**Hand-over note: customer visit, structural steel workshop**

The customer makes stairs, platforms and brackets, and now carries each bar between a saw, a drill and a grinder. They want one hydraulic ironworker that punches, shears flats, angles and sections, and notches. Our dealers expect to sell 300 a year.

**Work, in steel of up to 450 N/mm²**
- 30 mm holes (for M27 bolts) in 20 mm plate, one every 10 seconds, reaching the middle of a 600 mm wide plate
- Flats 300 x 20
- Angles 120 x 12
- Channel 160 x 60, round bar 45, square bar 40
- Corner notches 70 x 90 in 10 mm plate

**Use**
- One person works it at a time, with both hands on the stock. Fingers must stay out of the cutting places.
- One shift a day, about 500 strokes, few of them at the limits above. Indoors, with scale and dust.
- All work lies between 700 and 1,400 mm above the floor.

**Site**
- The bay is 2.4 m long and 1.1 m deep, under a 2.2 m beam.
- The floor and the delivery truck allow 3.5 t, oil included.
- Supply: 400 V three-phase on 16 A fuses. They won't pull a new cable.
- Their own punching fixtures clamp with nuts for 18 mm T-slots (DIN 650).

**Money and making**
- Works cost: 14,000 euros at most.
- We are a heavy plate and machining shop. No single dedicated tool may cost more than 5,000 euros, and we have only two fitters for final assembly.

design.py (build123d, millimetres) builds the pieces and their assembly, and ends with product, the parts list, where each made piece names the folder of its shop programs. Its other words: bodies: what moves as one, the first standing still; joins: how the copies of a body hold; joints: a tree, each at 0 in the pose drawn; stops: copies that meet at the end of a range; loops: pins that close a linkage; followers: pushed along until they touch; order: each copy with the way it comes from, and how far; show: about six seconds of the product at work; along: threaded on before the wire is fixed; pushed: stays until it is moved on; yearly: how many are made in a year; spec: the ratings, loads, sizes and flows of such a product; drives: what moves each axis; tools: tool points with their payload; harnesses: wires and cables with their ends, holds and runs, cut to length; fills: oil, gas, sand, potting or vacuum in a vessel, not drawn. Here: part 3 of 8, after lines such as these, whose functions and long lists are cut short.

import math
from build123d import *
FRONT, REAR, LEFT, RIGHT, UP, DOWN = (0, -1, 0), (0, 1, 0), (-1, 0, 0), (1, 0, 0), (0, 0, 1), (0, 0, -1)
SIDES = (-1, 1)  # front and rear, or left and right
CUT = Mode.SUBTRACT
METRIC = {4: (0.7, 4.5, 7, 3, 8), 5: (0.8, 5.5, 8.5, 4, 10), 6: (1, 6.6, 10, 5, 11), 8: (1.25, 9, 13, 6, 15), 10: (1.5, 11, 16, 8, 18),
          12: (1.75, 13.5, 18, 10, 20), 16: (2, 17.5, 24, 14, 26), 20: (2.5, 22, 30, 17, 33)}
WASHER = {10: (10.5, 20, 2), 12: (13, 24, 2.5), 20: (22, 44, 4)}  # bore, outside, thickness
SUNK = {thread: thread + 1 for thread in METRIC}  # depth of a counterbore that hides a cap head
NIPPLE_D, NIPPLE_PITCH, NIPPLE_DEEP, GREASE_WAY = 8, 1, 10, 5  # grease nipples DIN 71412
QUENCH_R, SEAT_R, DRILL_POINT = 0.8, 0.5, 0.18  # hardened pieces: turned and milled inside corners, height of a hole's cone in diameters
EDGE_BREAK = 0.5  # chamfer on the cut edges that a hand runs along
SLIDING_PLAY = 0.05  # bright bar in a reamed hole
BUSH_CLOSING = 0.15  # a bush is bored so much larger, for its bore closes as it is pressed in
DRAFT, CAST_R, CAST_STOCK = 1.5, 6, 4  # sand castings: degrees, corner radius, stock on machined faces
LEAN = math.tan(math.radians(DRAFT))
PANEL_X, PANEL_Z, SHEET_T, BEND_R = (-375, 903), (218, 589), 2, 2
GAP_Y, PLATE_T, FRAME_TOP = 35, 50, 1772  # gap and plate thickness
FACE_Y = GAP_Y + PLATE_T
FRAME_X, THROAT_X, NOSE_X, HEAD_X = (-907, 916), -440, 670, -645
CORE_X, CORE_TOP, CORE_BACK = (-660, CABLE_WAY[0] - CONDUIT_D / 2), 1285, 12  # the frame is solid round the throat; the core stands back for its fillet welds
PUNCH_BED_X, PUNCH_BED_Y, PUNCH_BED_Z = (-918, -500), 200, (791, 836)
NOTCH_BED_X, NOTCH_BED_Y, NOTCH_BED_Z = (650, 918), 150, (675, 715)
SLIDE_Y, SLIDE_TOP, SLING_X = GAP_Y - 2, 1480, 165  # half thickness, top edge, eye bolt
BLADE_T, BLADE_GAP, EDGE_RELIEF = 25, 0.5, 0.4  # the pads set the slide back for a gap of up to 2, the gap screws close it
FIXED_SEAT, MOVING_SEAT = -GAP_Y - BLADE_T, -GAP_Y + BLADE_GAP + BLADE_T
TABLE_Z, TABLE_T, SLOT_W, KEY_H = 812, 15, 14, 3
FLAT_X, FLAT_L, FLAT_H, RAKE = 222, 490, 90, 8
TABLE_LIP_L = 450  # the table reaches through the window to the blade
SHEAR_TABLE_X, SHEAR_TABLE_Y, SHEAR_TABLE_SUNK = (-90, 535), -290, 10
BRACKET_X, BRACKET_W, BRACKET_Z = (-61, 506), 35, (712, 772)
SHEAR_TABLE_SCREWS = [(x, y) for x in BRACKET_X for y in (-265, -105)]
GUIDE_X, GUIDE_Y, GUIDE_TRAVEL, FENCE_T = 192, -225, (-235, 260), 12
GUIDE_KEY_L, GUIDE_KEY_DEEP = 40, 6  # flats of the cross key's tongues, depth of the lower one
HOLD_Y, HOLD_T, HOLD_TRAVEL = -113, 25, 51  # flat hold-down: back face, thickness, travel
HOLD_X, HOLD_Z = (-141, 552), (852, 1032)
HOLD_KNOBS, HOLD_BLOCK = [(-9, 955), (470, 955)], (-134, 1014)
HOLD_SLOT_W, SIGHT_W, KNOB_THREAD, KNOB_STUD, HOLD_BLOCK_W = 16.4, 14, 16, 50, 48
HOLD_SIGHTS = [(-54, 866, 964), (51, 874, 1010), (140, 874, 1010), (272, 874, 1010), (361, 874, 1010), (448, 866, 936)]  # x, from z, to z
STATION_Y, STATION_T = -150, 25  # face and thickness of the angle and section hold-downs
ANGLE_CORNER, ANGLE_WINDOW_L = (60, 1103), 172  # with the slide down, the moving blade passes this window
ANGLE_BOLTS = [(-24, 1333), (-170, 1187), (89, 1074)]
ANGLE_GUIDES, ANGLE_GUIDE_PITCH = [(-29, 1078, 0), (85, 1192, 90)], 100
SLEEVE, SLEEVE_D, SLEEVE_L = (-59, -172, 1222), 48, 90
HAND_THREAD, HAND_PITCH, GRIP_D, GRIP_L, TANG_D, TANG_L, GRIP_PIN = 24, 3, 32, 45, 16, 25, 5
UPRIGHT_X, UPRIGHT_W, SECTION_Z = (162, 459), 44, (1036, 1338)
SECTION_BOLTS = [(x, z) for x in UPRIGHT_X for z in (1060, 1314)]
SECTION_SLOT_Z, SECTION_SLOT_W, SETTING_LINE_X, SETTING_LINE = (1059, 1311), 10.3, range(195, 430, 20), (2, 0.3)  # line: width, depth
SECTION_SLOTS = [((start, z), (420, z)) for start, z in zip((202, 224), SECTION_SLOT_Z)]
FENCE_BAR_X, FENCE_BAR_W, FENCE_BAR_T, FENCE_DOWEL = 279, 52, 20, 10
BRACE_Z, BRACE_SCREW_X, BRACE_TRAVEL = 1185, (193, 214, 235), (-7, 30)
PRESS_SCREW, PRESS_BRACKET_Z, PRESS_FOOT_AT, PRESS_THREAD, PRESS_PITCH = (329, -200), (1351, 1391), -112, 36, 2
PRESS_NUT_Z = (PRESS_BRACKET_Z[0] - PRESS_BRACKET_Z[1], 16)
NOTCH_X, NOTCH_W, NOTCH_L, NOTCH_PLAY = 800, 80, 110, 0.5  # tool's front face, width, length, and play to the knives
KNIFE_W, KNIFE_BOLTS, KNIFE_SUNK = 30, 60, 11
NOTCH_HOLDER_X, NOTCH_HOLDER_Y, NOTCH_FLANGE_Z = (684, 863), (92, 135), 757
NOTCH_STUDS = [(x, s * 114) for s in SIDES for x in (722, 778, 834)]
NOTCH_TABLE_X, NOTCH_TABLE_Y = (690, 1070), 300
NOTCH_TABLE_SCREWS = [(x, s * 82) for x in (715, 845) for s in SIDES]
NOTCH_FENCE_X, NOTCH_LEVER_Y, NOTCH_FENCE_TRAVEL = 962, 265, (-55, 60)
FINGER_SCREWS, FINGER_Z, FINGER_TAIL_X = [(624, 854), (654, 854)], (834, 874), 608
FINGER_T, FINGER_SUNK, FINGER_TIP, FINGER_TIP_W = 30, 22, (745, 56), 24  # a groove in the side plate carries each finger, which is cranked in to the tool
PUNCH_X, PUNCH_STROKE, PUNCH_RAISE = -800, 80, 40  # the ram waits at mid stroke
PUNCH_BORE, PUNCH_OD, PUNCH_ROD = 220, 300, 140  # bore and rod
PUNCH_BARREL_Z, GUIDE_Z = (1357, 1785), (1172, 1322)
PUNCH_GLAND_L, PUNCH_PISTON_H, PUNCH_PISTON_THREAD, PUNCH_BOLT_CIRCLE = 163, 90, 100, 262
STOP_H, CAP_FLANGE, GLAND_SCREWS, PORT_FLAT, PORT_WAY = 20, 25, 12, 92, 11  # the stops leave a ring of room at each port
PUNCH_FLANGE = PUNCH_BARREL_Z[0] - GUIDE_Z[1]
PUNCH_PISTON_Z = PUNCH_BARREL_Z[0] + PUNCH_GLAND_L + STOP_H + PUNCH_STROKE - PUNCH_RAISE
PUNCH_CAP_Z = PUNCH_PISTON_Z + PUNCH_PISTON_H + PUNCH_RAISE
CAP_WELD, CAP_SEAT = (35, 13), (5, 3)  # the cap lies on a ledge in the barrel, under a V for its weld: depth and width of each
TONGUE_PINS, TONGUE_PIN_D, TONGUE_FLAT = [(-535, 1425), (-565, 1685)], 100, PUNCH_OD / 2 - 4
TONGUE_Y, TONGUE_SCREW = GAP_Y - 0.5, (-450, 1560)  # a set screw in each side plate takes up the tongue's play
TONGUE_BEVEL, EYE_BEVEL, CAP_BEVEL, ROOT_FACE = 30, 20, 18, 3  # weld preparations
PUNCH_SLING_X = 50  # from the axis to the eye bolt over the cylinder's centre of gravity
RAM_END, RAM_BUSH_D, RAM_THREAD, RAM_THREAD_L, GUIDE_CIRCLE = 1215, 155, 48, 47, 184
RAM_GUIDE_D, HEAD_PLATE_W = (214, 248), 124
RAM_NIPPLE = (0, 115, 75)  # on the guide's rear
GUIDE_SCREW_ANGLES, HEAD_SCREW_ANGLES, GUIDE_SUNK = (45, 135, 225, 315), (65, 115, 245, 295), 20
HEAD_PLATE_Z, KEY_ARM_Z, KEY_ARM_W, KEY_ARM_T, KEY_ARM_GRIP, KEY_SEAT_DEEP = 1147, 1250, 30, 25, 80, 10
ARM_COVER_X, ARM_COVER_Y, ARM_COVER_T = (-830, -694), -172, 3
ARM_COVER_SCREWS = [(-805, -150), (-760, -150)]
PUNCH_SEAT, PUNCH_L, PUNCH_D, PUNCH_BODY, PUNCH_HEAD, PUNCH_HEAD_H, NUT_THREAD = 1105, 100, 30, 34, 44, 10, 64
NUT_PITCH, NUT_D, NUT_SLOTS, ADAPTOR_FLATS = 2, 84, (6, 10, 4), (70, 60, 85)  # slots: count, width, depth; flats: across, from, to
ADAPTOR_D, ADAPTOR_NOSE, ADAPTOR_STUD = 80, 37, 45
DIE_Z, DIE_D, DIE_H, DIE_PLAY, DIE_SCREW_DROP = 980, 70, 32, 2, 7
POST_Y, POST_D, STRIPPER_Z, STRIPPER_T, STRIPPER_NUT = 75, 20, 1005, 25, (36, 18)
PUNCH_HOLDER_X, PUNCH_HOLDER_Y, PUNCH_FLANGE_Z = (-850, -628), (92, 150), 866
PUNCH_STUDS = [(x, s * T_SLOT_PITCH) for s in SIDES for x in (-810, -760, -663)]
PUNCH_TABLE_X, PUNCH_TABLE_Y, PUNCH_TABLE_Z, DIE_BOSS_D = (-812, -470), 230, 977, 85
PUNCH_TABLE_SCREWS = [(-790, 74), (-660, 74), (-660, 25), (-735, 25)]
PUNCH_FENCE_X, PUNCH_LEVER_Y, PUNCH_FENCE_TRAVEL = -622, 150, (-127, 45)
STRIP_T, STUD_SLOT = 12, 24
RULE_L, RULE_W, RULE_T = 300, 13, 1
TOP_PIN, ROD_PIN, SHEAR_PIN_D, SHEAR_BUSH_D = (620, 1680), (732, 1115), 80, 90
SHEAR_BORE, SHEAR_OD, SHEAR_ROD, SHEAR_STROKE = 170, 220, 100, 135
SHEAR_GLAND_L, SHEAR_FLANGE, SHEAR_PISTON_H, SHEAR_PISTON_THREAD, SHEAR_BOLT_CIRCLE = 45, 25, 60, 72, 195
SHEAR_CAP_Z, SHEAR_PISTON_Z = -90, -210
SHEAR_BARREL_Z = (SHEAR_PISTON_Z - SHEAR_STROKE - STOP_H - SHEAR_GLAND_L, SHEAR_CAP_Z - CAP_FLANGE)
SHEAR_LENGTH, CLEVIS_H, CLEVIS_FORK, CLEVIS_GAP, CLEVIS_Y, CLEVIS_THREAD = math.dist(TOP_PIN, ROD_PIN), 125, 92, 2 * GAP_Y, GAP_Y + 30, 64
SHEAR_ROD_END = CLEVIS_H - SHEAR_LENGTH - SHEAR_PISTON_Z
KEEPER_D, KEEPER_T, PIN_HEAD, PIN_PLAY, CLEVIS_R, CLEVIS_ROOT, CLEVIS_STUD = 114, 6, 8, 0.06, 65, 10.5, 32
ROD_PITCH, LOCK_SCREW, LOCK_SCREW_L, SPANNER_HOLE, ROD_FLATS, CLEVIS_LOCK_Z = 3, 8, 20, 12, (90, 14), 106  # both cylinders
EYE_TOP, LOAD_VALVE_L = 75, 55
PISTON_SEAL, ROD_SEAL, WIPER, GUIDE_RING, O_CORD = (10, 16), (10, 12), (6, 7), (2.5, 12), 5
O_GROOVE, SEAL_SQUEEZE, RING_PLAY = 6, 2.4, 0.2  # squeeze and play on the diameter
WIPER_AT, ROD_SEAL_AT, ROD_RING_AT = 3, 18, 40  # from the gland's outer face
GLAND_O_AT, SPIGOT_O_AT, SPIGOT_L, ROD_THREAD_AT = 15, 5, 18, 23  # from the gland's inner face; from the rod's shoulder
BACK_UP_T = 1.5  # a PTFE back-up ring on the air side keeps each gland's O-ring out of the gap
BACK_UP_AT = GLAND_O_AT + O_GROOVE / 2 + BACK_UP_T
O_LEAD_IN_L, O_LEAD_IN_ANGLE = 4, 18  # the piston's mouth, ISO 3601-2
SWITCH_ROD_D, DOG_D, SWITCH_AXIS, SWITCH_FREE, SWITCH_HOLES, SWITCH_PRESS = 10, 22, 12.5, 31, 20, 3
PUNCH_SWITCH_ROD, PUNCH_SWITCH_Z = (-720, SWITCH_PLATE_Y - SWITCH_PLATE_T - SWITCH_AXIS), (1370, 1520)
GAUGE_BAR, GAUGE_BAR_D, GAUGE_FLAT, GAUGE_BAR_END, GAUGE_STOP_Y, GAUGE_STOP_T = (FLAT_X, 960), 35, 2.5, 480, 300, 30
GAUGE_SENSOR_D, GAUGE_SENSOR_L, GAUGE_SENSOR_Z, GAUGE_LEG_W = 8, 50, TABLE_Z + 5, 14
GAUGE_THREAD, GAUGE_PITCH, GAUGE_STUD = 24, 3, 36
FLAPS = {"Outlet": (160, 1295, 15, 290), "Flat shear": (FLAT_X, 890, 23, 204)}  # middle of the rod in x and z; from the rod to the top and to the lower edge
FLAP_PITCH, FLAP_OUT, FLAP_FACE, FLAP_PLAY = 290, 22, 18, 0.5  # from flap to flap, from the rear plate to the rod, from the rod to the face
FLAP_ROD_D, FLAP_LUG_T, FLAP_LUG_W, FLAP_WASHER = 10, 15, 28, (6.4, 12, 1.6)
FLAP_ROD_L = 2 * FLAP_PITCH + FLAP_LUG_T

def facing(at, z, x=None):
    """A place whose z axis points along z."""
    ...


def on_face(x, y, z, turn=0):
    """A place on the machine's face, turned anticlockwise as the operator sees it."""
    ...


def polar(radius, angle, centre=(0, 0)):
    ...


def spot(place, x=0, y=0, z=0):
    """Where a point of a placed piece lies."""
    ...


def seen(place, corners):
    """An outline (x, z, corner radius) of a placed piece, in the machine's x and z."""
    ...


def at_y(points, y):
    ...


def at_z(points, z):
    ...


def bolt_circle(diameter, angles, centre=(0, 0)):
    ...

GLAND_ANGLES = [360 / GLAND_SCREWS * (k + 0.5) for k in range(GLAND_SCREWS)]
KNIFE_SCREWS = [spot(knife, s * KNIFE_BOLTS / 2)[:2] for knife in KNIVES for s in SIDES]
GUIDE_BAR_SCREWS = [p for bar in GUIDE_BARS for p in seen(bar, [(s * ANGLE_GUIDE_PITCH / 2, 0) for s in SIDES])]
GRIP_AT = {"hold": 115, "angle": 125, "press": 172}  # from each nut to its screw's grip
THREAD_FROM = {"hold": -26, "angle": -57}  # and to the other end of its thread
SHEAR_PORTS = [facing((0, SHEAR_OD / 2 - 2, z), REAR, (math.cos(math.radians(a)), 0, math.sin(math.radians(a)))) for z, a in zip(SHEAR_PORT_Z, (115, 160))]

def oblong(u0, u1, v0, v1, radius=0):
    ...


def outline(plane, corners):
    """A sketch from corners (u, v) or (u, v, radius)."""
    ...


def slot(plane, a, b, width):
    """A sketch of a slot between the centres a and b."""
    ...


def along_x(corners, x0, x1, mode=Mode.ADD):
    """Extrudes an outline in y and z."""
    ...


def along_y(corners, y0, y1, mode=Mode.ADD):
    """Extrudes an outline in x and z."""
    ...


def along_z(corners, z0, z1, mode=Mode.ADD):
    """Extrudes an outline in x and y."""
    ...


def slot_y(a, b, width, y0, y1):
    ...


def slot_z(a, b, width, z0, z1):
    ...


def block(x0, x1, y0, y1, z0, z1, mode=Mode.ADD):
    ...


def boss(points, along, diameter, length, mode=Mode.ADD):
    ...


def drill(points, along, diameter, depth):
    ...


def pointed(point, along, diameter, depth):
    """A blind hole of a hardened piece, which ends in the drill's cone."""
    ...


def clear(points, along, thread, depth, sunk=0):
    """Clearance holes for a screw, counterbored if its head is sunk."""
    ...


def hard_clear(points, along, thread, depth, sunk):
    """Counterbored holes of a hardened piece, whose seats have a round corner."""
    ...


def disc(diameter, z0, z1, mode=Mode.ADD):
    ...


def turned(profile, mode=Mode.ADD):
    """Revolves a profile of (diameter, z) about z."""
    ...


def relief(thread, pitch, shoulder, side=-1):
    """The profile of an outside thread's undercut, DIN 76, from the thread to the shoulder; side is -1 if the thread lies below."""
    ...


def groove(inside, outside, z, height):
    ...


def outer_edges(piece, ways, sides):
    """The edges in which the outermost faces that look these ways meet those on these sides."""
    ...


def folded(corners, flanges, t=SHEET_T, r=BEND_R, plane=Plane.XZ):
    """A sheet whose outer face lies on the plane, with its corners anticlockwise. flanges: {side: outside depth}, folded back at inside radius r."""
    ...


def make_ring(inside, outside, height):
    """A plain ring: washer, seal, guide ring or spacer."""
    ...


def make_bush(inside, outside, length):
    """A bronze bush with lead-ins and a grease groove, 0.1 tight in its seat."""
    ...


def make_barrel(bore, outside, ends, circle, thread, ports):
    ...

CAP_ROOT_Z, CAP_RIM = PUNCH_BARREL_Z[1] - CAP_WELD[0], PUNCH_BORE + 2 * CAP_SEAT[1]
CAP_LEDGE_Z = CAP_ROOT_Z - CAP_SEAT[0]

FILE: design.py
def make_shear_barrel():
    return make_barrel(SHEAR_BORE, SHEAR_OD, SHEAR_BARREL_Z, SHEAR_BOLT_CIRCLE, 12, SHEAR_PORTS)


def piston_stop(bore, stop, ledge):
    """A cap's profile inside the barrel: the boss stops the piston and leaves the port open."""
    return [(0, stop), (bore / 2 + 30, stop), (bore / 2 + 30, stop + STOP_H), (bore - 0.2, stop + STOP_H), (bore - 0.2, ledge)]


def make_punch_cylinder_cap():
    top = PUNCH_BARREL_Z[1]
    with BuildPart() as cap:
        turned([*piston_stop(PUNCH_BORE, PUNCH_CAP_Z, CAP_LEDGE_Z), (CAP_RIM, CAP_LEDGE_Z), (CAP_RIM, CAP_ROOT_Z), (CAP_RIM - 2 * CAP_WELD[1], top), (0, top)])
        drill([(PUNCH_SLING_X, 0, top)], DOWN, 16, 34)  # for an eye bolt
    return cap.part


def make_shear_cylinder_cap():
    ledge = SHEAR_BARREL_Z[1]
    with BuildPart() as cap:
        turned([*piston_stop(SHEAR_BORE, SHEAR_PISTON_Z + SHEAR_PISTON_H, ledge), (SHEAR_BORE + 2 * ROOT_FACE, ledge), (SHEAR_OD, ledge + CAP_BEVEL),
                (SHEAR_OD, SHEAR_CAP_Z - 1), (SHEAR_OD - 2, SHEAR_CAP_Z), (0, SHEAR_CAP_Z)])
    return cap.part


def gland_rings(flange, length):
    """Heights of the two guide rings above the gland's outer face."""
    return ROD_RING_AT, flange + length - GUIDE_RING[1]


def piston_rings(height):
    return 5, height - 5 - GUIDE_RING[1]


def make_gland(bore, outside, rod, flange, length, circle, thread):
    """From its outer face up: wiper, rod seal and two guide rings inside, a back-up ring and an O-ring outside."""
    top = flange + length
    with BuildPart() as gland:
        turned([(rod + 0.5, 0), (outside - 3, 0), (outside, 1.5), (outside, flange - 1.5), (outside - 3, flange), (bore - 0.06, flange), (bore - 0.06, top - 4),
                (bore - 3, top), (rod + 30, top), (rod + 30, top + STOP_H), (rod + 0.5, top + STOP_H)])
        for z, (deep, high) in ((WIPER_AT, WIPER), (ROD_SEAL_AT, ROD_SEAL), *((z, GUIDE_RING) for z in gland_rings(flange, length))):
            groove(rod, rod + 2 * deep, z, high)
        groove(bore - 8, bore, top - BACK_UP_AT, BACK_UP_T + O_GROOVE)
        clear(at_z(bolt_circle(circle, GLAND_ANGLES), 0), UP, thread, flange, sunk=SUNK[thread])
    return gland.part


def make_punch_gland():
    with BuildPart() as gland:
        add(make_gland(PUNCH_BORE, PUNCH_OD, PUNCH_ROD, PUNCH_FLANGE, PUNCH_GLAND_L, PUNCH_BOLT_CIRCLE, 16))
        drill(at_z(bolt_circle(GUIDE_CIRCLE, GUIDE_SCREW_ANGLES), 0), UP, 12, 28)
    return gland.part


def make_shear_gland():
    return make_gland(SHEAR_BORE, SHEAR_OD, SHEAR_ROD, SHEAR_FLANGE, SHEAR_GLAND_L, SHEAR_BOLT_CIRCLE, 12)


def piston_lock(height, thread):
    """Where the locking screw's head lies, under the upper guide ring; its point bears on the rod."""
    return facing((thread / 2 + LOCK_SCREW_L, 0, piston_rings(height)[1] + GUIDE_RING[1] / 2), RIGHT)


def make_piston(bore, height, thread):
    d, seat = bore - 0.6, thread + 8
    mouth = seat + 2 * O_LEAD_IN_L * math.tan(math.radians(O_LEAD_IN_ANGLE))  # wider than the rod's O-ring; the cone's edges are polished round
    with BuildPart() as piston:
        turned([(mouth, 0), (d - 2, 0), (d, 1), (d, height - 1), (d - 2, height), (thread, height), (thread, SPIGOT_L), (seat, SPIGOT_L), (seat, O_LEAD_IN_L)])
        groove(bore - 2 * PISTON_SEAL[0], bore, (height - PISTON_SEAL[1]) / 2, PISTON_SEAL[1])
        for z in piston_rings(height):
            groove(bore - 2 * GUIDE_RING[0], bore, z, GUIDE_RING[1])
        drill([spot(piston_lock(height, thread), z=3)], LEFT, LOCK_SCREW, LOCK_SCREW_L + 5)
        drill([spot(piston_lock(height, thread), z=3)], RIGHT, METRIC[LOCK_SCREW][1], bore / 2)
        drill([(0, s * (bore // 3), height) for s in SIDES], DOWN, SPANNER_HOLE, 15)
    return piston.part


def rod_top(rod, height, thread):
    """The rod's profile from the piston's shoulder up: a spigot with an O-ring groove, then the thread."""
    d, low, high, neck = thread + 8 - SLIDING_PLAY, SPIGOT_O_AT, SPIGOT_O_AT + O_GROOVE, thread - 5
    return [(rod, -4), (rod - 3, 0), (d, 0), (d, low), (thread, low), (thread, high), (d, high), (d, SPIGOT_L - 1),
            (neck, SPIGOT_L - 1), (neck, ROD_THREAD_AT), (thread, ROD_THREAD_AT), (thread, height - 4), (thread - 4, height - 2), (0, height - 2)]


KEY_SEAT = seen(Pos(0, 0, KEY_ARM_Z - PUNCH_PISTON_Z), oblong(-KEY_ARM_W / 2, KEY_ARM_W / 2, -20, 20, 6))


def make_punch_ram():
    end, seat = RAM_END - PUNCH_PISTON_Z, KEY_SEAT_DEEP - PUNCH_ROD / 2
    with BuildPart() as ram:
        turned([(0, end), (PUNCH_ROD - 4, end), (PUNCH_ROD, end + 6), *rod_top(PUNCH_ROD, PUNCH_PISTON_H, PUNCH_PISTON_THREAD)])
        disc(RAM_THREAD, end, end + RAM_THREAD_L, CUT)
        disc(RAM_THREAD + 0.5, end + RAM_THREAD_L, end + RAM_THREAD_L + 10, CUT)  # thread undercut
        along_y(KEY_SEAT, -PUNCH_ROD / 2, seat, CUT)
        drill([(0, seat, KEY_ARM_Z - PUNCH_PISTON_Z)], REAR, 12, 30)
    return ram.part

def make_shear_rod():
    end, tip, (across, length) = SHEAR_ROD_END, SHEAR_ROD_END - CLEVIS_STUD, ROD_FLATS
    with BuildPart() as rod:
        turned([(0, tip), (CLEVIS_THREAD - 4, tip), (CLEVIS_THREAD, tip + 2), *relief(CLEVIS_THREAD, ROD_PITCH, end),
                (SHEAR_ROD - 4, end), (SHEAR_ROD, end + 6), *rod_top(SHEAR_ROD, SHEAR_PISTON_H, SHEAR_PISTON_THREAD)])
        for s in SIDES:
            block(s * across / 2, s * SHEAR_ROD, -SHEAR_ROD, SHEAR_ROD, end, end + length, CUT)  # spanner flats
    return rod.part


TONGUE_OUTLINE = [(PUNCH_X + TONGUE_FLAT, PUNCH_BARREL_Z[0] + 5), (-530, CORE_TOP + 10, 60), (-365, CORE_TOP + 10, 90), (-365, 1490, 100),
                  (-470, FRAME_TOP - 4, 30), (PUNCH_X + TONGUE_FLAT, FRAME_TOP - 4)]
EYE_OUTLINE = [(-80, SHEAR_CAP_Z), (80, SHEAR_CAP_Z), (70, EYE_TOP, 55), (-70, EYE_TOP, 55)]


def weld_bevels(root, size, over=5):
    """Both wedges that a K weld takes off the edge of the tongue or the eye, as (along the plate, across it)."""
    return [[(root - over, s * (TONGUE_Y - size - over)), (root + size + over, s * (TONGUE_Y + over)), (root - over, s * (TONGUE_Y + over))] for s in SIDES]


TONGUE_BEVELS = weld_bevels(PUNCH_X + TONGUE_FLAT, TONGUE_BEVEL)
EYE_BEVELS = [[(y, z) for z, y in wedge] for wedge in weld_bevels(SHEAR_CAP_Z, EYE_BEVEL)]


def make_barrel_tongue():
    with BuildPart() as tongue:
        along_y(TONGUE_OUTLINE, -TONGUE_Y, TONGUE_Y)
        for wedge in TONGUE_BEVELS:
            along_z(wedge, CORE_TOP, FRAME_TOP, CUT)
        drill(at_y(TONGUE_PINS, -GAP_Y), REAR, TONGUE_PIN_D, 2 * GAP_Y)
    return tongue.part


def make_cylinder_eye():
    with BuildPart() as eye:
        along_y(EYE_OUTLINE, -TONGUE_Y, TONGUE_Y)
        for wedge in EYE_BEVELS:
            along_x(wedge, -SHEAR_OD / 2, SHEAR_OD / 2, CUT)
        drill([(0, 0, EYE_TOP)], DOWN, 12, 24)  # for an eye bolt
        drill([(0, -GAP_Y, 0)], REAR, SHEAR_BUSH_D, 2 * GAP_Y)
    return eye.part


def make_eye_bush():
    return make_bush(SHEAR_PIN_D, SHEAR_BUSH_D, 2 * SLIDE_Y)


FORK_OUTLINE = oblong(-CLEVIS_GAP / 2, CLEVIS_GAP / 2, -CLEVIS_R - 25, CLEVIS_FORK, CLEVIS_ROOT)


def make_rod_clevis():
    with BuildPart() as clevis:
        boss([(0, -CLEVIS_Y, 0)], REAR, 2 * CLEVIS_R, 2 * CLEVIS_Y)
        block(-CLEVIS_R, CLEVIS_R, -CLEVIS_Y, CLEVIS_Y, 0, CLEVIS_H)
        along_x(FORK_OUTLINE, -CLEVIS_R, CLEVIS_R, CUT)
        drill([(0, -CLEVIS_Y, 0)], REAR, SHEAR_PIN_D, 2 * CLEVIS_Y)
        disc(CLEVIS_THREAD, CLEVIS_FORK - 12, CLEVIS_H, CUT)
        drill([(0, 0, CLEVIS_LOCK_Z)], RIGHT, LOCK_SCREW, CLEVIS_R)
    return clevis.part


def make_headed_pin(size, grip, greased=False):
    """Its head lies under z = 0, and a screwed keeper holds the far end."""
    d = size - PIN_PLAY
    run_out = [(d - 2 * QUENCH_R, 0, QUENCH_R), (d - 2 * QUENCH_R, 2), (d, 5)]  # for the grinding wheel
    with BuildPart() as pin:
        turned([(0, -PIN_HEAD), (size + 12, -PIN_HEAD), (size + 14, 1 - PIN_HEAD), (size + 14, 0), *run_out, (d, grip - 3), (d - 3, grip), (0, grip)])
        pointed((0, 0, grip), DOWN, 12, 28)
        if greased:
            disc(NIPPLE_D, -PIN_HEAD, NIPPLE_DEEP - PIN_HEAD, CUT)
            disc(NIPPLE_D - NIPPLE_PITCH, 0, grip / 2 + 5, CUT)
            drill([(0, 0, grip / 2)], RIGHT, GREASE_WAY - 1, d / 2)
    return pin.part


# ---------------------------------------------------------------- punch station

GUIDE_H, GUIDE_COLLAR = GUIDE_Z[1] - GUIDE_Z[0], 30  # the chuck holds the straight collar
KEY_SLOT, BUSH_WINDOW = (oblong(-KEY_ARM_W / 2 - play, KEY_ARM_W / 2 + play, 14, GUIDE_H + over, radius) for play, over, radius in ((0.1, 12, 10.5), (1, -10, 6)))


def make_ram_guide():
    with BuildPart() as guide:
        turned([(RAM_BUSH_D, 0), (RAM_GUIDE_D[0], 0), (RAM_GUIDE_D[1], GUIDE_H - GUIDE_COLLAR), (RAM_GUIDE_D[1], GUIDE_H), (RAM_BUSH_D, GUIDE_H)])
        along_y(KEY_SLOT, -PUNCH_OD / 2, 0, CUT)  # the key arm runs here
        clear(at_z(bolt_circle(GUIDE_CIRCLE, GUIDE_SCREW_ANGLES), 0), UP, 12, GUIDE_H, sunk=GUIDE_SUNK)
        drill(at_z(bolt_circle(GUIDE_CIRCLE, HEAD_SCREW_ANGLES), 0), UP, 10, 26)
        drill([RAM_NIPPLE], REAR, 2 * NIPPLE_D, 5)
        drill([RAM_NIPPLE], FRONT, NIPPLE_D, NIPPLE_DEEP)
        drill([RAM_NIPPLE], FRONT, GREASE_WAY, RAM_NIPPLE[1])
    return guide.part


def make_ram_bush():
    bore, d = PUNCH_ROD + 0.1 + BUSH_CLOSING, RAM_BUSH_D + 0.15
    with BuildPart() as bush:
        turned([(bore, 0), (RAM_BUSH_D - 2, 0), (d, 3), (d, GUIDE_H), (bore, GUIDE_H)])
        groove(PUNCH_ROD, PUNCH_ROD + 3, RAM_NIPPLE[2] - 3, 6)  # grease groove
        drill([RAM_NIPPLE], FRONT, GREASE_WAY, RAM_NIPPLE[1])
        along_y(BUSH_WINDOW, -PUNCH_OD / 2, 0, CUT)
    return bush.part


def make_key_arm():
    """Keeps the ram from turning and carries the switch rod."""
    half, root, (x, y) = KEY_ARM_W / 2 - 0.02, KEY_SEAT_DEEP - PUNCH_ROD / 2, (PUNCH_SWITCH_ROD[0] - PUNCH_X, PUNCH_SWITCH_ROD[1])
    with BuildPart() as arm:
        along_z([(-half, root), (-half, y - 12), (x + 12, y - 12, 6), (x + 12, y + 14, 6), (half, y + 14, 10), (half, root)], -KEY_ARM_T / 2, KEY_ARM_T / 2)
        clear([(0, y - 12, 0)], REAR, 12, root - y + 12, sunk=root - y + 12 - KEY_ARM_GRIP)
        drill([(x, y, -KEY_ARM_T / 2)], UP, SWITCH_ROD_D, KEY_ARM_T)
    return arm.part


def make_head_plate():
    """Bridges the ram guide, and carries the stripper posts and the arm cover."""
    thick, half, reach = GUIDE_Z[0] - HEAD_PLATE_Z, HEAD_PLATE_W / 2, RAM_GUIDE_D[0] / 2
    cover, front = ARM_COVER_X[0] - PUNCH_X, ARM_COVER_Y + 4
    with BuildPart() as plate:
        along_z([(half, front, 6), (half, reach, 30), (-half, reach, 30), (-half, -reach, 20), (cover, -reach, 6), (cover, front, 6)], 0, thick)
        disc(90, 0, thick, CUT)
        clear(at_z(bolt_circle(GUIDE_CIRCLE, HEAD_SCREW_ANGLES), 0), UP, 10, thick, sunk=SUNK[10])
        drill([(0, s * POST_Y, 0) for s in SIDES], UP, POST_D, thick)
        clear([(x - PUNCH_X, y, 0) for x, y in ARM_COVER_SCREWS], UP, 5, thick)
    return plate.part


def make_arm_cover():
    with BuildPart() as cover:
        folded([c[:2] for c in oblong(*ARM_COVER_X, GUIDE_Z[0], GUIDE_Z[1] - 1)], {0: 36, 1: 100, 3: 48}, t=ARM_COVER_T, r=ARM_COVER_T)
        clear([(x, y - ARM_COVER_Y, GUIDE_Z[0]) for x, y in ARM_COVER_SCREWS], UP, 5, ARM_COVER_T)
    return cover.part


def make_punch_adaptor():
    top, (across, low, high) = RAM_END - PUNCH_SEAT, ADAPTOR_FLATS
    with BuildPart() as adaptor:
        turned([(0, 0), (NUT_THREAD - 3, 0), (NUT_THREAD, 1.5), *relief(NUT_THREAD, NUT_PITCH, ADAPTOR_NOSE), (ADAPTOR_D, ADAPTOR_NOSE), (ADAPTOR_D, top),
                *reversed(relief(RAM_THREAD, ROD_PITCH, top, 1)), (RAM_THREAD, top + ADAPTOR_STUD - 2), (RAM_THREAD - 4, top + ADAPTOR_STUD), (0, top + ADAPTOR_STUD)])
        for s in SIDES:
            block(s * across / 2, s * across, -20, 20, low, high, CUT)  # spanner flats
    return adaptor.part


PUNCH_SHANK = [(PUNCH_BODY - 0.03, -PUNCH_HEAD_H, QUENCH_R), (PUNCH_BODY - 0.03, -62), (PUNCH_D - EDGE_RELIEF / 2, -68), (PUNCH_D, -PUNCH_L)]


def make_punch():
    """Its point finds the centre mark; it tapers back behind the edge."""
    with BuildPart() as punch:
        turned([(0, 0), (PUNCH_HEAD, 0), (PUNCH_HEAD, -PUNCH_HEAD_H), *PUNCH_SHANK, (4, -PUNCH_L), (0, -PUNCH_L - 2)])
    return punch.part


def make_punch_sleeve():
    with BuildPart() as sleeve:
        turned([(PUNCH_HEAD + 0.5, -0.5), (58, -0.5), (58, -16), (45.9, -16), (45.9, -56), (42, -59), (PUNCH_BODY, -59),
                (PUNCH_BODY, -PUNCH_HEAD_H - 1), (PUNCH_BODY + 2, -PUNCH_HEAD_H), (PUNCH_HEAD + 0.5, -PUNCH_HEAD_H)])
    return sleeve.part


def make_coupling_nut():
    count, width, depth = NUT_SLOTS
    with BuildPart() as nut:
        turned([(46, -28), (66, -28), (NUT_D, -14), (NUT_D, 26), (NUT_D - 6, 30), (NUT_THREAD, 30), (NUT_THREAD, -4), (58.2, -4), (58.2, -16), (46, -16)])
        groove(NUT_THREAD - 1, NUT_THREAD + 0.5, -4, 6)  # thread undercut
        with BuildSketch():
            with PolarLocations(NUT_D / 2 - depth + width, count):
                SlotOverall(2 * width, width)  # for a hook spanner; round bottoms
        extrude(amount=30, both=True, mode=CUT)
    return nut.part


def make_stripper_post():
    with BuildPart() as post:
        turned([(0, 0), (30, 0), (30, 8), (POST_D, 8), (POST_D, GUIDE_Z[0] - STRIPPER_Z - 4), (POST_D - 4, GUIDE_Z[0] - STRIPPER_Z - 2), (0, GUIDE_Z[0] - STRIPPER_Z - 2)])
    return post.part


def make_stripper_nut():
    d, h = STRIPPER_NUT
    with BuildPart() as nut:
        turned([(POST_D, 0), (d - 2, 0), (d, 1), (d, h - 1), (d - 2, h), (POST_D, h)])
    return nut.part


STRIPPER_OUTLINE = [(-56, -102, 40), (55, -102, 50), (124, -35, 40), (124, 35, 40), (55, 102, 50), (-56, 102, 40)]
STRIPPER_WINDOW = ((0, 0), (-6, 0), 50)  # the punch is seen through its long end
POST_SEATS = [(POST_D + 0.3, STRIPPER_T), (31, 8)]  # for shank and head: width, depth
STRIPPER_THREADS = [(x, s * 42) for x in (-38, 45) for s in SIDES]  # take a reducing plate for small punches


def stripper_hook(width):
    with BuildSketch() as hook:
        SlotArc(CenterArc((0, -POST_Y), 2 * POST_Y, 90, 30, mode=Mode.PRIVATE), width)
    return hook.sketch


def make_stripper():
    """Swings about the front post, and hooks round the rear one."""
    with BuildPart() as plate:
        along_z(STRIPPER_OUTLINE, 0, STRIPPER_T)
        slot_z(*STRIPPER_WINDOW, 0, STRIPPER_T)
        for width, depth in POST_SEATS:
            drill([(0, -POST_Y, 0)], UP, width, depth)
            extrude(stripper_hook(width), depth, dir=UP, mode=CUT)
        drill(at_z(STRIPPER_THREADS, 0), UP, 8, STRIPPER_T)
    return plate.part


def make_punch_die():
    hole = PUNCH_D + DIE_PLAY
    with BuildPart() as die:
        turned([(hole, 0), (DIE_D - 4, 0), (DIE_D - 0.03, -2), (DIE_D - 0.03, 1 - DIE_H), (DIE_D - 2, -DIE_H), (hole + 4, -DIE_H), (hole, -8)])
    return die.part


def holder_casting(ends, widths, step, top, studs, stock):
    """A die holder's body, drafted from its sole. Open slots in the flanges let it be set to the tool."""
    (left, right), (body, flange), rise = ends, widths, top + 2 * stock
    half = [(flange, -stock), (flange - LEAN * (step + stock), step, CAST_R / 2), (body, step, CAST_R), (body - LEAN * (top + stock - step), top + stock)]
    along_x([*half, *((-y, *rest) for y, *rest in reversed(half))], left, right)
    along_y([(left, -stock), (right, -stock), (right - LEAN * rise, top + stock), (left + LEAN * rise, top + stock)], -flange, flange, Mode.INTERSECT)
    for x, y in studs:
        extrude(slot(Plane.XY.offset(-stock), (x, y), (x, 2 * y), STUD_SLOT), step + stock, taper=-DRAFT, mode=CUT)


HOLDER_TOP, DIE_SEAT_Z, SLUG_D = PUNCH_TABLE_Z - TABLE_T - PUNCH_BED_Z[1], DIE_Z - DIE_H - PUNCH_BED_Z[1], 40


def cast_punch_die_holder(stock=0):
    with BuildPart() as casting:
        holder_casting(PUNCH_HOLDER_X, PUNCH_HOLDER_Y, PUNCH_FLANGE_Z - PUNCH_BED_Z[1], HOLDER_TOP, PUNCH_STUDS, stock)
        with BuildSketch(Plane(origin=(PUNCH_X, 0, HOLDER_TOP + stock))):
            Circle((DIE_BOSS_D - 1 + stock) / 2)
        extrude(amount=TABLE_T, taper=DRAFT if stock else 0)
        if stock:
            fillet(casting.edges().filter_by(GeomType.CIRCLE).filter_by_position(Axis.Z, HOLDER_TOP, HOLDER_TOP + 2 * stock), CAST_R / 3)
    return casting.part


def make_punch_die_holder():
    with BuildPart() as holder:
        add(cast_punch_die_holder())
        drill([(PUNCH_X, 0, DIE_SEAT_Z)], UP, DIE_D, DIE_H)
        drill([(PUNCH_X, 0, 0)], UP, SLUG_D, HOLDER_TOP)
        drill([(PUNCH_HOLDER_X[0], 0, HOLDER_TOP - DIE_SCREW_DROP)], RIGHT, 10, 20)
        drill([(x, s * y, HOLDER_TOP) for x, y in PUNCH_TABLE_SCREWS for s in SIDES], DOWN, 8, 20)
        drill([(PUNCH_X + 70, 0, HOLDER_TOP)], DOWN, 12, 28)  # for an eye bolt
    return holder.part


def make_clamp_strip(ends, studs, width):
    with BuildPart() as strip:
        block(*ends, -width / 2, width / 2, 0, STRIP_T)
        clear([(x, 0, 0) for x, y in studs if y > 0], UP, 16, STRIP_T)
    return strip.part


def make_punch_clamp_strip():
    return make_clamp_strip((PUNCH_HOLDER_X[0] + 18, PUNCH_HOLDER_X[1]), PUNCH_STUDS, 44)


def make_notch_clamp_strip():
    return make_clamp_strip((NOTCH_HOLDER_X[0] + 16, NOTCH_HOLDER_X[1] - 7), NOTCH_STUDS, 30)


def fence_slot(x, y, travel, tenon=6):
    """The tenon, whose flats are so long, meets the slot's ends."""
    slot_z((x + travel[0] - tenon / 2, y), (x + travel[1] + tenon / 2, y), SLOT_W, -TABLE_T, 0)


def break_table_edges(table):
    """Chamfers a table's outline on both faces, and its slots on top."""
    underside, top = table.faces().filter_by(Plane.XY).sort_by(Axis.Z)
    chamfer([*top.edges(), *underside.outer_wire().edges()], EDGE_BREAK)


def rule_seat(place):
    x, y, z = spot(place)
    return outline(Plane.XY.offset(z), oblong(x - RULE_L / 2 - 4, x + RULE_L / 2 + 4, y - RULE_W / 2 - 0.2, y + RULE_W / 2 + 0.2, 3.5))


PUNCH_RULES = [Pos(PUNCH_X + RULE_L / 2, s * 205, -RULE_T) for s in SIDES]
NOTCH_RULES = [Pos(sum(NOTCH_TABLE_X) / 2, s * 225, -RULE_T) for s in SIDES]


def make_punch_table(side):
    """One half of the gauge table."""
    with BuildPart() as table:
        along_z([(PUNCH_TABLE_X[0], 0.25), (PUNCH_TABLE_X[1], 0.25), (PUNCH_TABLE_X[1], PUNCH_TABLE_Y, 5), (PUNCH_TABLE_X[0], PUNCH_TABLE_Y, 5)], -TABLE_T, 0)
        drill([(PUNCH_X, 0, 0)], DOWN, DIE_BOSS_D, TABLE_T)
        fence_slot(PUNCH_FENCE_X, PUNCH_LEVER_Y, PUNCH_FENCE_TRAVEL)
        break_table_edges(table)
        clear(at_z(PUNCH_TABLE_SCREWS, 0), DOWN, 8, TABLE_T, sunk=SUNK[8])
        extrude(rule_seat(PUNCH_RULES[1]), RULE_T, dir=UP, mode=CUT)
        if side < 0:
            mirror(about=Plane.XZ, mode=Mode.REPLACE)
    return table.part


def make_fence(lever_y):
    with BuildPart() as fence:
        block(-15, 15, -lever_y - 25, lever_y + 25, 0, FENCE_T)
        clear([(0, s * lever_y, 0) for s in SIDES], UP, 10, FENCE_T)
        for s in SIDES:
            block(-15, 15, s * lever_y - SLOT_W / 2, s * lever_y + SLOT_W / 2, 0, KEY_H + 0.5, CUT)
    return fence.part


def make_slot_nut():
    """Its shoulders bear under the table; its tenon runs in the slot and keys the fence square."""
    half = SLOT_W / 2 - 0.05
    with BuildPart() as nut:
        block(-11, 11, -11, 11, -8, 0)
        extrude(slot(Plane.XY, (-3, 0), (3, 0), 2 * half), TABLE_T - 0.5)
        along_z(oblong(-half, half, -half, half, 4), 0, TABLE_T + KEY_H)
        disc(10, -8, TABLE_T + KEY_H, CUT)
    return nut.part


# ---------------------------------------------------------------- notcher

DIE_FRONT, DIE_SIDE, KNIFE_SEAT_Z = NOTCH_X + NOTCH_PLAY, NOTCH_W / 2 + NOTCH_PLAY, TABLE_Z - KNIFE_W - NOTCH_BED_Z[1]
KNIFE_SEAT, SCRAP_DROP = (oblong(NOSE_X, DIE_FRONT + out, -DIE_SIDE - out, DIE_SIDE + out, 9) for out in (KNIFE_W, 3))
SCRAP_WAY, SCRAP_WAY_H = oblong(DIE_FRONT - 20, NOTCH_HOLDER_X[1] + 14, -DIE_SIDE - 2, DIE_SIDE + 2, 11), 35  # toward the bin


def cast_notch_die_holder(stock=0):
    top = TABLE_Z - TABLE_T - NOTCH_BED_Z[1]
    with BuildPart() as casting:
        holder_casting(NOTCH_HOLDER_X, NOTCH_HOLDER_Y, NOTCH_FLANGE_Z - NOTCH_BED_Z[1], top, NOTCH_STUDS, stock)
        extrude(outline(Plane.XY.offset(-stock), SCRAP_DROP), top + 2 * stock, taper=-DRAFT, mode=CUT)
    return casting.part


def make_notch_die_holder():
    with BuildPart() as holder:
        add(cast_notch_die_holder())
        along_z(KNIFE_SEAT, KNIFE_SEAT_Z, KNIFE_SEAT_Z + KNIFE_W, CUT)
        along_z(SCRAP_WAY, 0, SCRAP_WAY_H, CUT)
        drill(at_z(KNIFE_SCREWS, KNIFE_SEAT_Z), DOWN, 10, 22)
        drill(at_z(NOTCH_TABLE_SCREWS, 0), UP, 8, KNIFE_SEAT_Z + KNIFE_W)
        drill(at_z(NOTCH_TABLE_SCREWS, 0), UP, METRIC[8][1], KNIFE_SEAT_Z - 5)
    return holder.part


def make_notch_knife():
    with BuildPart() as knife:
        block(-NOTCH_L / 2, NOTCH_L / 2, -KNIFE_W / 2, KNIFE_W / 2, -KNIFE_W, 0)
        hard_clear([(s * KNIFE_BOLTS / 2, 0, 0) for s in SIDES], DOWN, 10, KNIFE_W, sunk=KNIFE_SUNK)
    return knife.part


def make_notch_table():
    (left, right), side = NOTCH_TABLE_X, NOTCH_W / 2 + NOTCH_PLAY + KNIFE_W + 1
    with BuildPart() as table:
        along_z([(left, -NOTCH_TABLE_Y, 5), (right, -NOTCH_TABLE_Y, 25), (right, NOTCH_TABLE_Y, 25), (left, NOTCH_TABLE_Y, 5)], -TABLE_T, 0)
        along_z(oblong(NOSE_X, NOTCH_X + KNIFE_W + 2, -side, side, 8), -TABLE_T, 0, CUT)
        for s in SIDES:
            fence_slot(NOTCH_FENCE_X, s * NOTCH_LEVER_Y, NOTCH_FENCE_TRAVEL)
        break_table_edges(table)
        clear(at_z(NOTCH_TABLE_SCREWS, 0), DOWN, 8, TABLE_T, sunk=SUNK[8])
        for rule in NOTCH_RULES:
            extrude(rule_seat(rule), RULE_T, dir=UP, mode=CUT)
    return table.part


FINGER_Y, FINGER_END_X, FINGER_H = (FACE_Y - FINGER_SUNK, FACE_Y - FINGER_SUNK + FINGER_T), FINGER_TIP[0] + 15, FINGER_Z[1] - FINGER_Z[0]
FINGER_OUTLINE = [(FINGER_TAIL_X, FINGER_Y[0]), (NOSE_X + 6, FINGER_Y[0], 11), (NOSE_X + 25, FINGER_TIP[1] - FINGER_TIP_W / 2, 5), (FINGER_END_X, FINGER_TIP[1] - FINGER_TIP_W / 2, 5),
                  (FINGER_END_X, FINGER_TIP[1] + FINGER_TIP_W / 2, 5), (NOSE_X + 20, FINGER_Y[1], 20), (FINGER_TAIL_X, FINGER_Y[1])]


def make_notch_finger():
    """Its screw holds the work down while the tool withdraws. Turned over, it serves the other side."""
    half = FINGER_H / 2
    with BuildPart() as finger:
        along_z(FINGER_OUTLINE, -half, half)
        clear([(x, FINGER_Y[0], 0) for x, z in FINGER_SCREWS], REAR, 12, FINGER_T)
        drill([(*FINGER_TIP, half)], DOWN, 12, 2 * half)
    return finger.part


# ---------------------------------------------------------------- tables and hold-downs of the shears

def make_shear_table():
    with BuildPart() as table:
        along_z(oblong(*SHEAR_TABLE_X, SHEAR_TABLE_Y, -FACE_Y - 1, 3), -TABLE_T, 0)
        along_z(oblong(FLAT_X - TABLE_LIP_L / 2, FLAT_X + TABLE_LIP_L / 2, HOLD_Y, FIXED_SEAT - 1, 3), -TABLE_T, 0)
        fence_slot(GUIDE_X, GUIDE_Y, GUIDE_TRAVEL, GUIDE_KEY_L)
        break_table_edges(table)
        clear(at_z(SHEAR_TABLE_SCREWS, 0), DOWN, 10, TABLE_T, sunk=SHEAR_TABLE_SUNK)
    return table.part


def make_table_spacer():
    return make_ring(METRIC[10][1], 32, TABLE_Z - TABLE_T - BRACKET_Z[1])


def make_shear_guide():
    with BuildPart() as guide:
        along_z(oblong(-20, 20, -60, 75, 2), 0, FENCE_T)
        slot_z((0, -40), (0, 50), 11, 0, FENCE_T)
        block(-SLOT_W / 2, SLOT_W / 2, -60, 75, 0, KEY_H + 0.5, CUT)
    return guide.part


GUIDE_KEY_TONGUE = ((-GUIDE_KEY_L / 2, 0), (GUIDE_KEY_L / 2, 0), SLOT_W - 0.1)


def make_guide_key():
    """Keeps the guide square: its lower tongue runs in the table's slot, its upper one in the guide's groove."""
    tongue = slot(Plane.XY, *GUIDE_KEY_TONGUE)
    with BuildPart() as key:
        extrude(tongue, GUIDE_KEY_DEEP, dir=DOWN)
        extrude(tongue.rotate(Axis.Z, 90), KEY_H, dir=UP)
        disc(WASHER[10][0], -GUIDE_KEY_DEEP, KEY_H, CUT)
    return key.part


HOLD_PLATE = [(HOLD_X[0], HOLD_Z[0], 3), (183, HOLD_Z[0]), (183, 932, 5), (229, 932, 5), (229, HOLD_Z[0]), (HOLD_X[1], HOLD_Z[0], 3),
              (HOLD_X[1], HOLD_Z[1] - 64), (HOLD_X[1] - 64, HOLD_Z[1]), (HOLD_X[0] + 64, HOLD_Z[1]), (HOLD_X[0], HOLD_Z[1] - 64)]
COLLAR_SLOT = seen(on_face(HOLD_BLOCK[0], 0, HOLD_BLOCK[1], -45),
                   [(20, -9), (39.8, -9), (39.8, -22, 4), (52.2, -22, 4), (52.2, 22, 4), (39.8, 22, 4), (39.8, 9), (20, 9)])  # takes the screw's collar
HOLD_SLOTS = [(polar(78, 135, knob), polar(34, -45, knob)) for knob in HOLD_KNOBS]


def make_flat_hold_down():
    with BuildPart() as plate:
        along_y(HOLD_PLATE, -HOLD_T, 0)
        along_y(COLLAR_SLOT, -HOLD_T, 0, CUT)
        for ends in HOLD_SLOTS:
            slot_y(*ends, HOLD_SLOT_W, -HOLD_T, 0)
        for x, z0, z1 in HOLD_SIGHTS:
            slot_y((x, z0 + SIGHT_W / 2), (x, z1 - SIGHT_W / 2), SIGHT_W, -HOLD_T, 0)
    return plate.part


def make_clamp_knob():
    with BuildPart() as knob:
        turned([(0, -KNOB_STUD), (KNOB_THREAD - 3, -KNOB_STUD), (KNOB_THREAD, 1.5 - KNOB_STUD), (KNOB_THREAD, 0),
                (32, 0), (32, 12), (50, 12), (52, 13), (52, 27), (48, 29), (0, 29)])
    return knob.part


def hand_screw(tip, grip):
    """An M24 screw from its tip's profile up to the tang that is pinned in the grip."""
    turned([*tip, (HAND_THREAD, grip), (TANG_D + 0.03, grip), (TANG_D + 0.03, grip + TANG_L - 2), (TANG_D - 2, grip + TANG_L), (0, grip + TANG_L)])
    drill([(-TANG_D, 0, grip + TANG_L / 2)], RIGHT, GRIP_PIN, 2 * TANG_D)


def make_hold_down_screw():
    with BuildPart() as screw:
        hand_screw([(0, -52), (36, -52), (36, -40), (16, -40), (16, THREAD_FROM["hold"]), (HAND_THREAD, THREAD_FROM["hold"])], GRIP_AT["hold"])
    return screw.part


def make_angle_screw():
    with BuildPart() as screw:
        hand_screw([(0, -160), (12, -160), (19, -155), (19, THREAD_FROM["angle"] - 3), (HAND_THREAD, THREAD_FROM["angle"])], GRIP_AT["angle"])
    return screw.part


def make_section_screw():
    end = PRESS_FOOT_AT - TANG_L
    with BuildPart() as screw:
        hand_screw([(0, end), (TANG_D - 2, end), (TANG_D + 0.03, end + 2), (TANG_D + 0.03, PRESS_FOOT_AT), (HAND_THREAD, PRESS_FOOT_AT)], GRIP_AT["press"])
        drill([(-TANG_D, 0, PRESS_FOOT_AT - TANG_L / 2)], RIGHT, GRIP_PIN, 2 * TANG_D)
    return screw.part


def tang_socket():
    disc(TANG_D, 0, TANG_L + 3, CUT)
    drill([(-GRIP_D, 0, TANG_L / 2)], RIGHT, GRIP_PIN, 2 * GRIP_D)


def make_screw_grip():
    with BuildPart() as grip:
        turned([(0, 0), (GRIP_D - 4, 0), (GRIP_D, 2), (GRIP_D, GRIP_L - 1.5), (GRIP_D - 3, GRIP_L), (0, GRIP_L)])
        tang_socket()
    return grip.part


def make_press_foot():
    with BuildPart() as foot:
        turned([(0, 0), (42, 0), (44, 1), (44, 26), (52, 26), (52, 47), (50, 48), (0, 48)])
        tang_socket()
    return foot.part


def make_press_nut():
    """A replaceable nut, screwed into the bracket."""
    low, high = PRESS_NUT_Z
    with BuildPart() as nut:
        turned([(HAND_THREAD, low), (PRESS_THREAD - 3, low), (PRESS_THREAD, low + 1.5), *relief(PRESS_THREAD, PRESS_PITCH, 0), (50, 0), (50, 6), (34, high), (HAND_THREAD, high)])
    return nut.part


def make_angle_hold_down():
    """Symmetric about the screw's line."""
    line, through = sum(ANGLE_CORNER), (0, STATION_T)
    both = lambda half: [*half, *((line - z, line - x, *r) for x, z, *r in reversed(half))]
    with BuildPart() as plate:
        along_y([(114, line - 114, 3), *both([(114, 1308), (65, 1357), (-56, 1357)])], *through)
        along_y([(72, line - 72, 5), *both([(72, 1319, 12), (47, 1319, 12), (47, 1263, 8), (-25, 1263, 5), (-25, 1237, 5), (47, 1237), (47, 1179)])], *through, CUT)
        clear(at_y(ANGLE_BOLTS, 0), REAR, 20, STATION_T)
        drill(at_y(GUIDE_BAR_SCREWS, 0), REAR, 12, STATION_T)
    return plate.part


def make_screw_sleeve():
    half = SLEEVE_L / 2
    with BuildPart() as sleeve:
        turned([(HAND_THREAD, -half), (SLEEVE_D - 3, -half), (SLEEVE_D, 1.5 - half), (SLEEVE_D, half - 1.5), (SLEEVE_D - 3, half), (HAND_THREAD, half)])
        block(STATION_Y - SLEEVE[1], SLEEVE_D, -SLEEVE_D, SLEEVE_D, -half, half, CUT)  # the flat that is welded to the plate
    return sleeve.part


GUIDE_BAR_T = 15


def make_angle_guide_bar():
    with BuildPart() as bar:
        block(-70, 70, -GUIDE_BAR_T, 0, -25, 25)
        clear([(s * ANGLE_GUIDE_PITCH / 2, 0, 0) for s in SIDES], FRONT, 12, GUIDE_BAR_T)
    return bar.part


def make_section_upright():
    with BuildPart() as upright:
        block(-UPRIGHT_W / 2, UPRIGHT_W / 2, 0, STATION_T, *SECTION_Z)
        clear([(0, 0, z) for x, z in SECTION_BOLTS[:2]], REAR, 20, STATION_T)
    return upright.part

def make_section_plate():
    with BuildPart() as plate:
        block(UPRIGHT_X[0] + UPRIGHT_W / 2, UPRIGHT_X[1] - UPRIGHT_W / 2, 0, STATION_T, *SECTION_Z)
        along_y(oblong(262, 366, 1087, 1283, 15), 0, STATION_T, CUT)
        for ends in SECTION_SLOTS:
            slot_y(*ends, SECTION_SLOT_W, 0, STATION_T)
        openings = plate.faces().sort_by(Axis.Y)[0].inner_wires()
        chamfer([*openings.edges(), *outer_edges(plate, [FRONT], [UP, DOWN])], EDGE_BREAK)
        drill([(x, 0, BRACE_Z) for x in BRACE_SCREW_X], REAR, 10, STATION_T)
        with Locations(*[(x, 0, sum(SECTION_Z) / 2) for x in SETTING_LINE_X]):
            Box(SETTING_LINE[0], 2 * SETTING_LINE[1], SECTION_Z[1] - SECTION_Z[0], mode=CUT)  # lines that the fence is set by
    return plate.part


def make_section_fence():
    with BuildPart() as bar:
        block(-FENCE_BAR_W / 2, FENCE_BAR_W / 2, -FENCE_BAR_T, 0, *SECTION_Z)
        drill([(0, 0, z) for z in SECTION_SLOT_Z], FRONT, FENCE_DOWEL, 15)
    return bar.part


def make_fence_brace():
    with BuildPart() as brace:
        block(UPRIGHT_X[0] - UPRIGHT_W / 2, FENCE_BAR_X - FENCE_BAR_W / 2, -FENCE_T, 0, -35, 35)
        slot_y((BRACE_SCREW_X[0] - BRACE_TRAVEL[1], 0), (BRACE_SCREW_X[-1] - BRACE_TRAVEL[0], 0), SECTION_SLOT_W, -FENCE_T, 0)
    return brace.part


def make_gauge_bar():
    length, d = GAUGE_BAR_END - FACE_Y, GAUGE_BAR_D - SLIDING_PLAY
    with BuildPart() as bar:
        turned([(0, -GAUGE_STUD), (GAUGE_THREAD - 4, -GAUGE_STUD), (GAUGE_THREAD, 2 - GAUGE_STUD), *relief(GAUGE_THREAD, GAUGE_PITCH, 0),
                (d, 0), (d, length - 2), (d - 4, length), (0, length)])
        block(GAUGE_BAR_D / 2 - GAUGE_FLAT, GAUGE_BAR_D, -GAUGE_BAR_D, GAUGE_BAR_D, 0, length, CUT)  # the lever's stud bears on this flat
        disc(12, length - 30, length, CUT)
    return bar.part


def make_gauge_stop():
    """Its leg passes between the flaps."""
    top, foot, leg = GAUGE_BAR_D / 2 + 15, TABLE_Z - 25 - GAUGE_BAR[1], GAUGE_LEG_W / 2
    half = [(leg, foot, 3), (leg, -top, 5), (32, -top, 8), (32, top, 8)]
    with BuildPart() as stop:
        along_y([*half, *((-x, *rest) for x, *rest in reversed(half))], 0, GAUGE_STOP_T)
        drill([(0, 0, 0)], REAR, GAUGE_BAR_D, GAUGE_STOP_T)
        drill([(0, GAUGE_STOP_T / 2, 0)], LEFT, 10, GAUGE_BAR_D)
        drill([(0, 0, GAUGE_SENSOR_Z - GAUGE_BAR[1])], REAR, GAUGE_SENSOR_D, GAUGE_STOP_T)
    return stop.part


# ---------------------------------------------------------------- outlets of the shears

def make_flap(name):
    """Keeps hands from the blades: the stock lifts it, and it falls shut on its flanges."""
    half, (top, drop) = (FLAP_PITCH - FLAP_LUG_T - FLAP_PLAY) / 2 - WASHER[10][2], FLAPS[name][2:]
    with BuildPart() as flap:
        folded([c[:2] for c in oblong(-half, half, -drop, top)], dict.fromkeys((1, 3), FLAP_FACE + FLAP_OUT), plane=Plane.XZ.offset(FLAP_FACE))
        along_x([(SHEET_T + BEND_R - FLAP_FACE, top), (FLAP_ROD_D, FLAP_ROD_D + 3), (FLAP_OUT, -15), (FLAP_OUT, top)], -half, half, CUT)  # room to swing
        along_x([(0, -drop), (FLAP_OUT, -drop), (FLAP_OUT, 15 - drop)], -half, half, CUT)  # rides on the stock
        drill([(-half, 0, 0)], RIGHT, FLAP_ROD_D + FLAP_PLAY, 2 * half)
    return flap.part


def make_flap_lug():
    half = FLAP_LUG_W / 2
    with BuildPart() as lug:
        along_x([(-FLAP_OUT, -half), (half, -half, half - 1), (half, half, half - 1), (-FLAP_OUT, half)], -FLAP_LUG_T / 2, FLAP_LUG_T / 2)
        drill([(-FLAP_LUG_T / 2, 0, 0)], RIGHT, FLAP_ROD_D, FLAP_LUG_T)
    return lug.part


def make_flap_rod():
    half = FLAP_ROD_L / 2
    with BuildPart() as rod:
        add(make_plain_pin(FLAP_ROD_D - SLIDING_PLAY, -half, half))
        for s in SIDES:
            drill([(0, 0, s * half)], (0, 0, -s), 6, 18)
    return rod.part
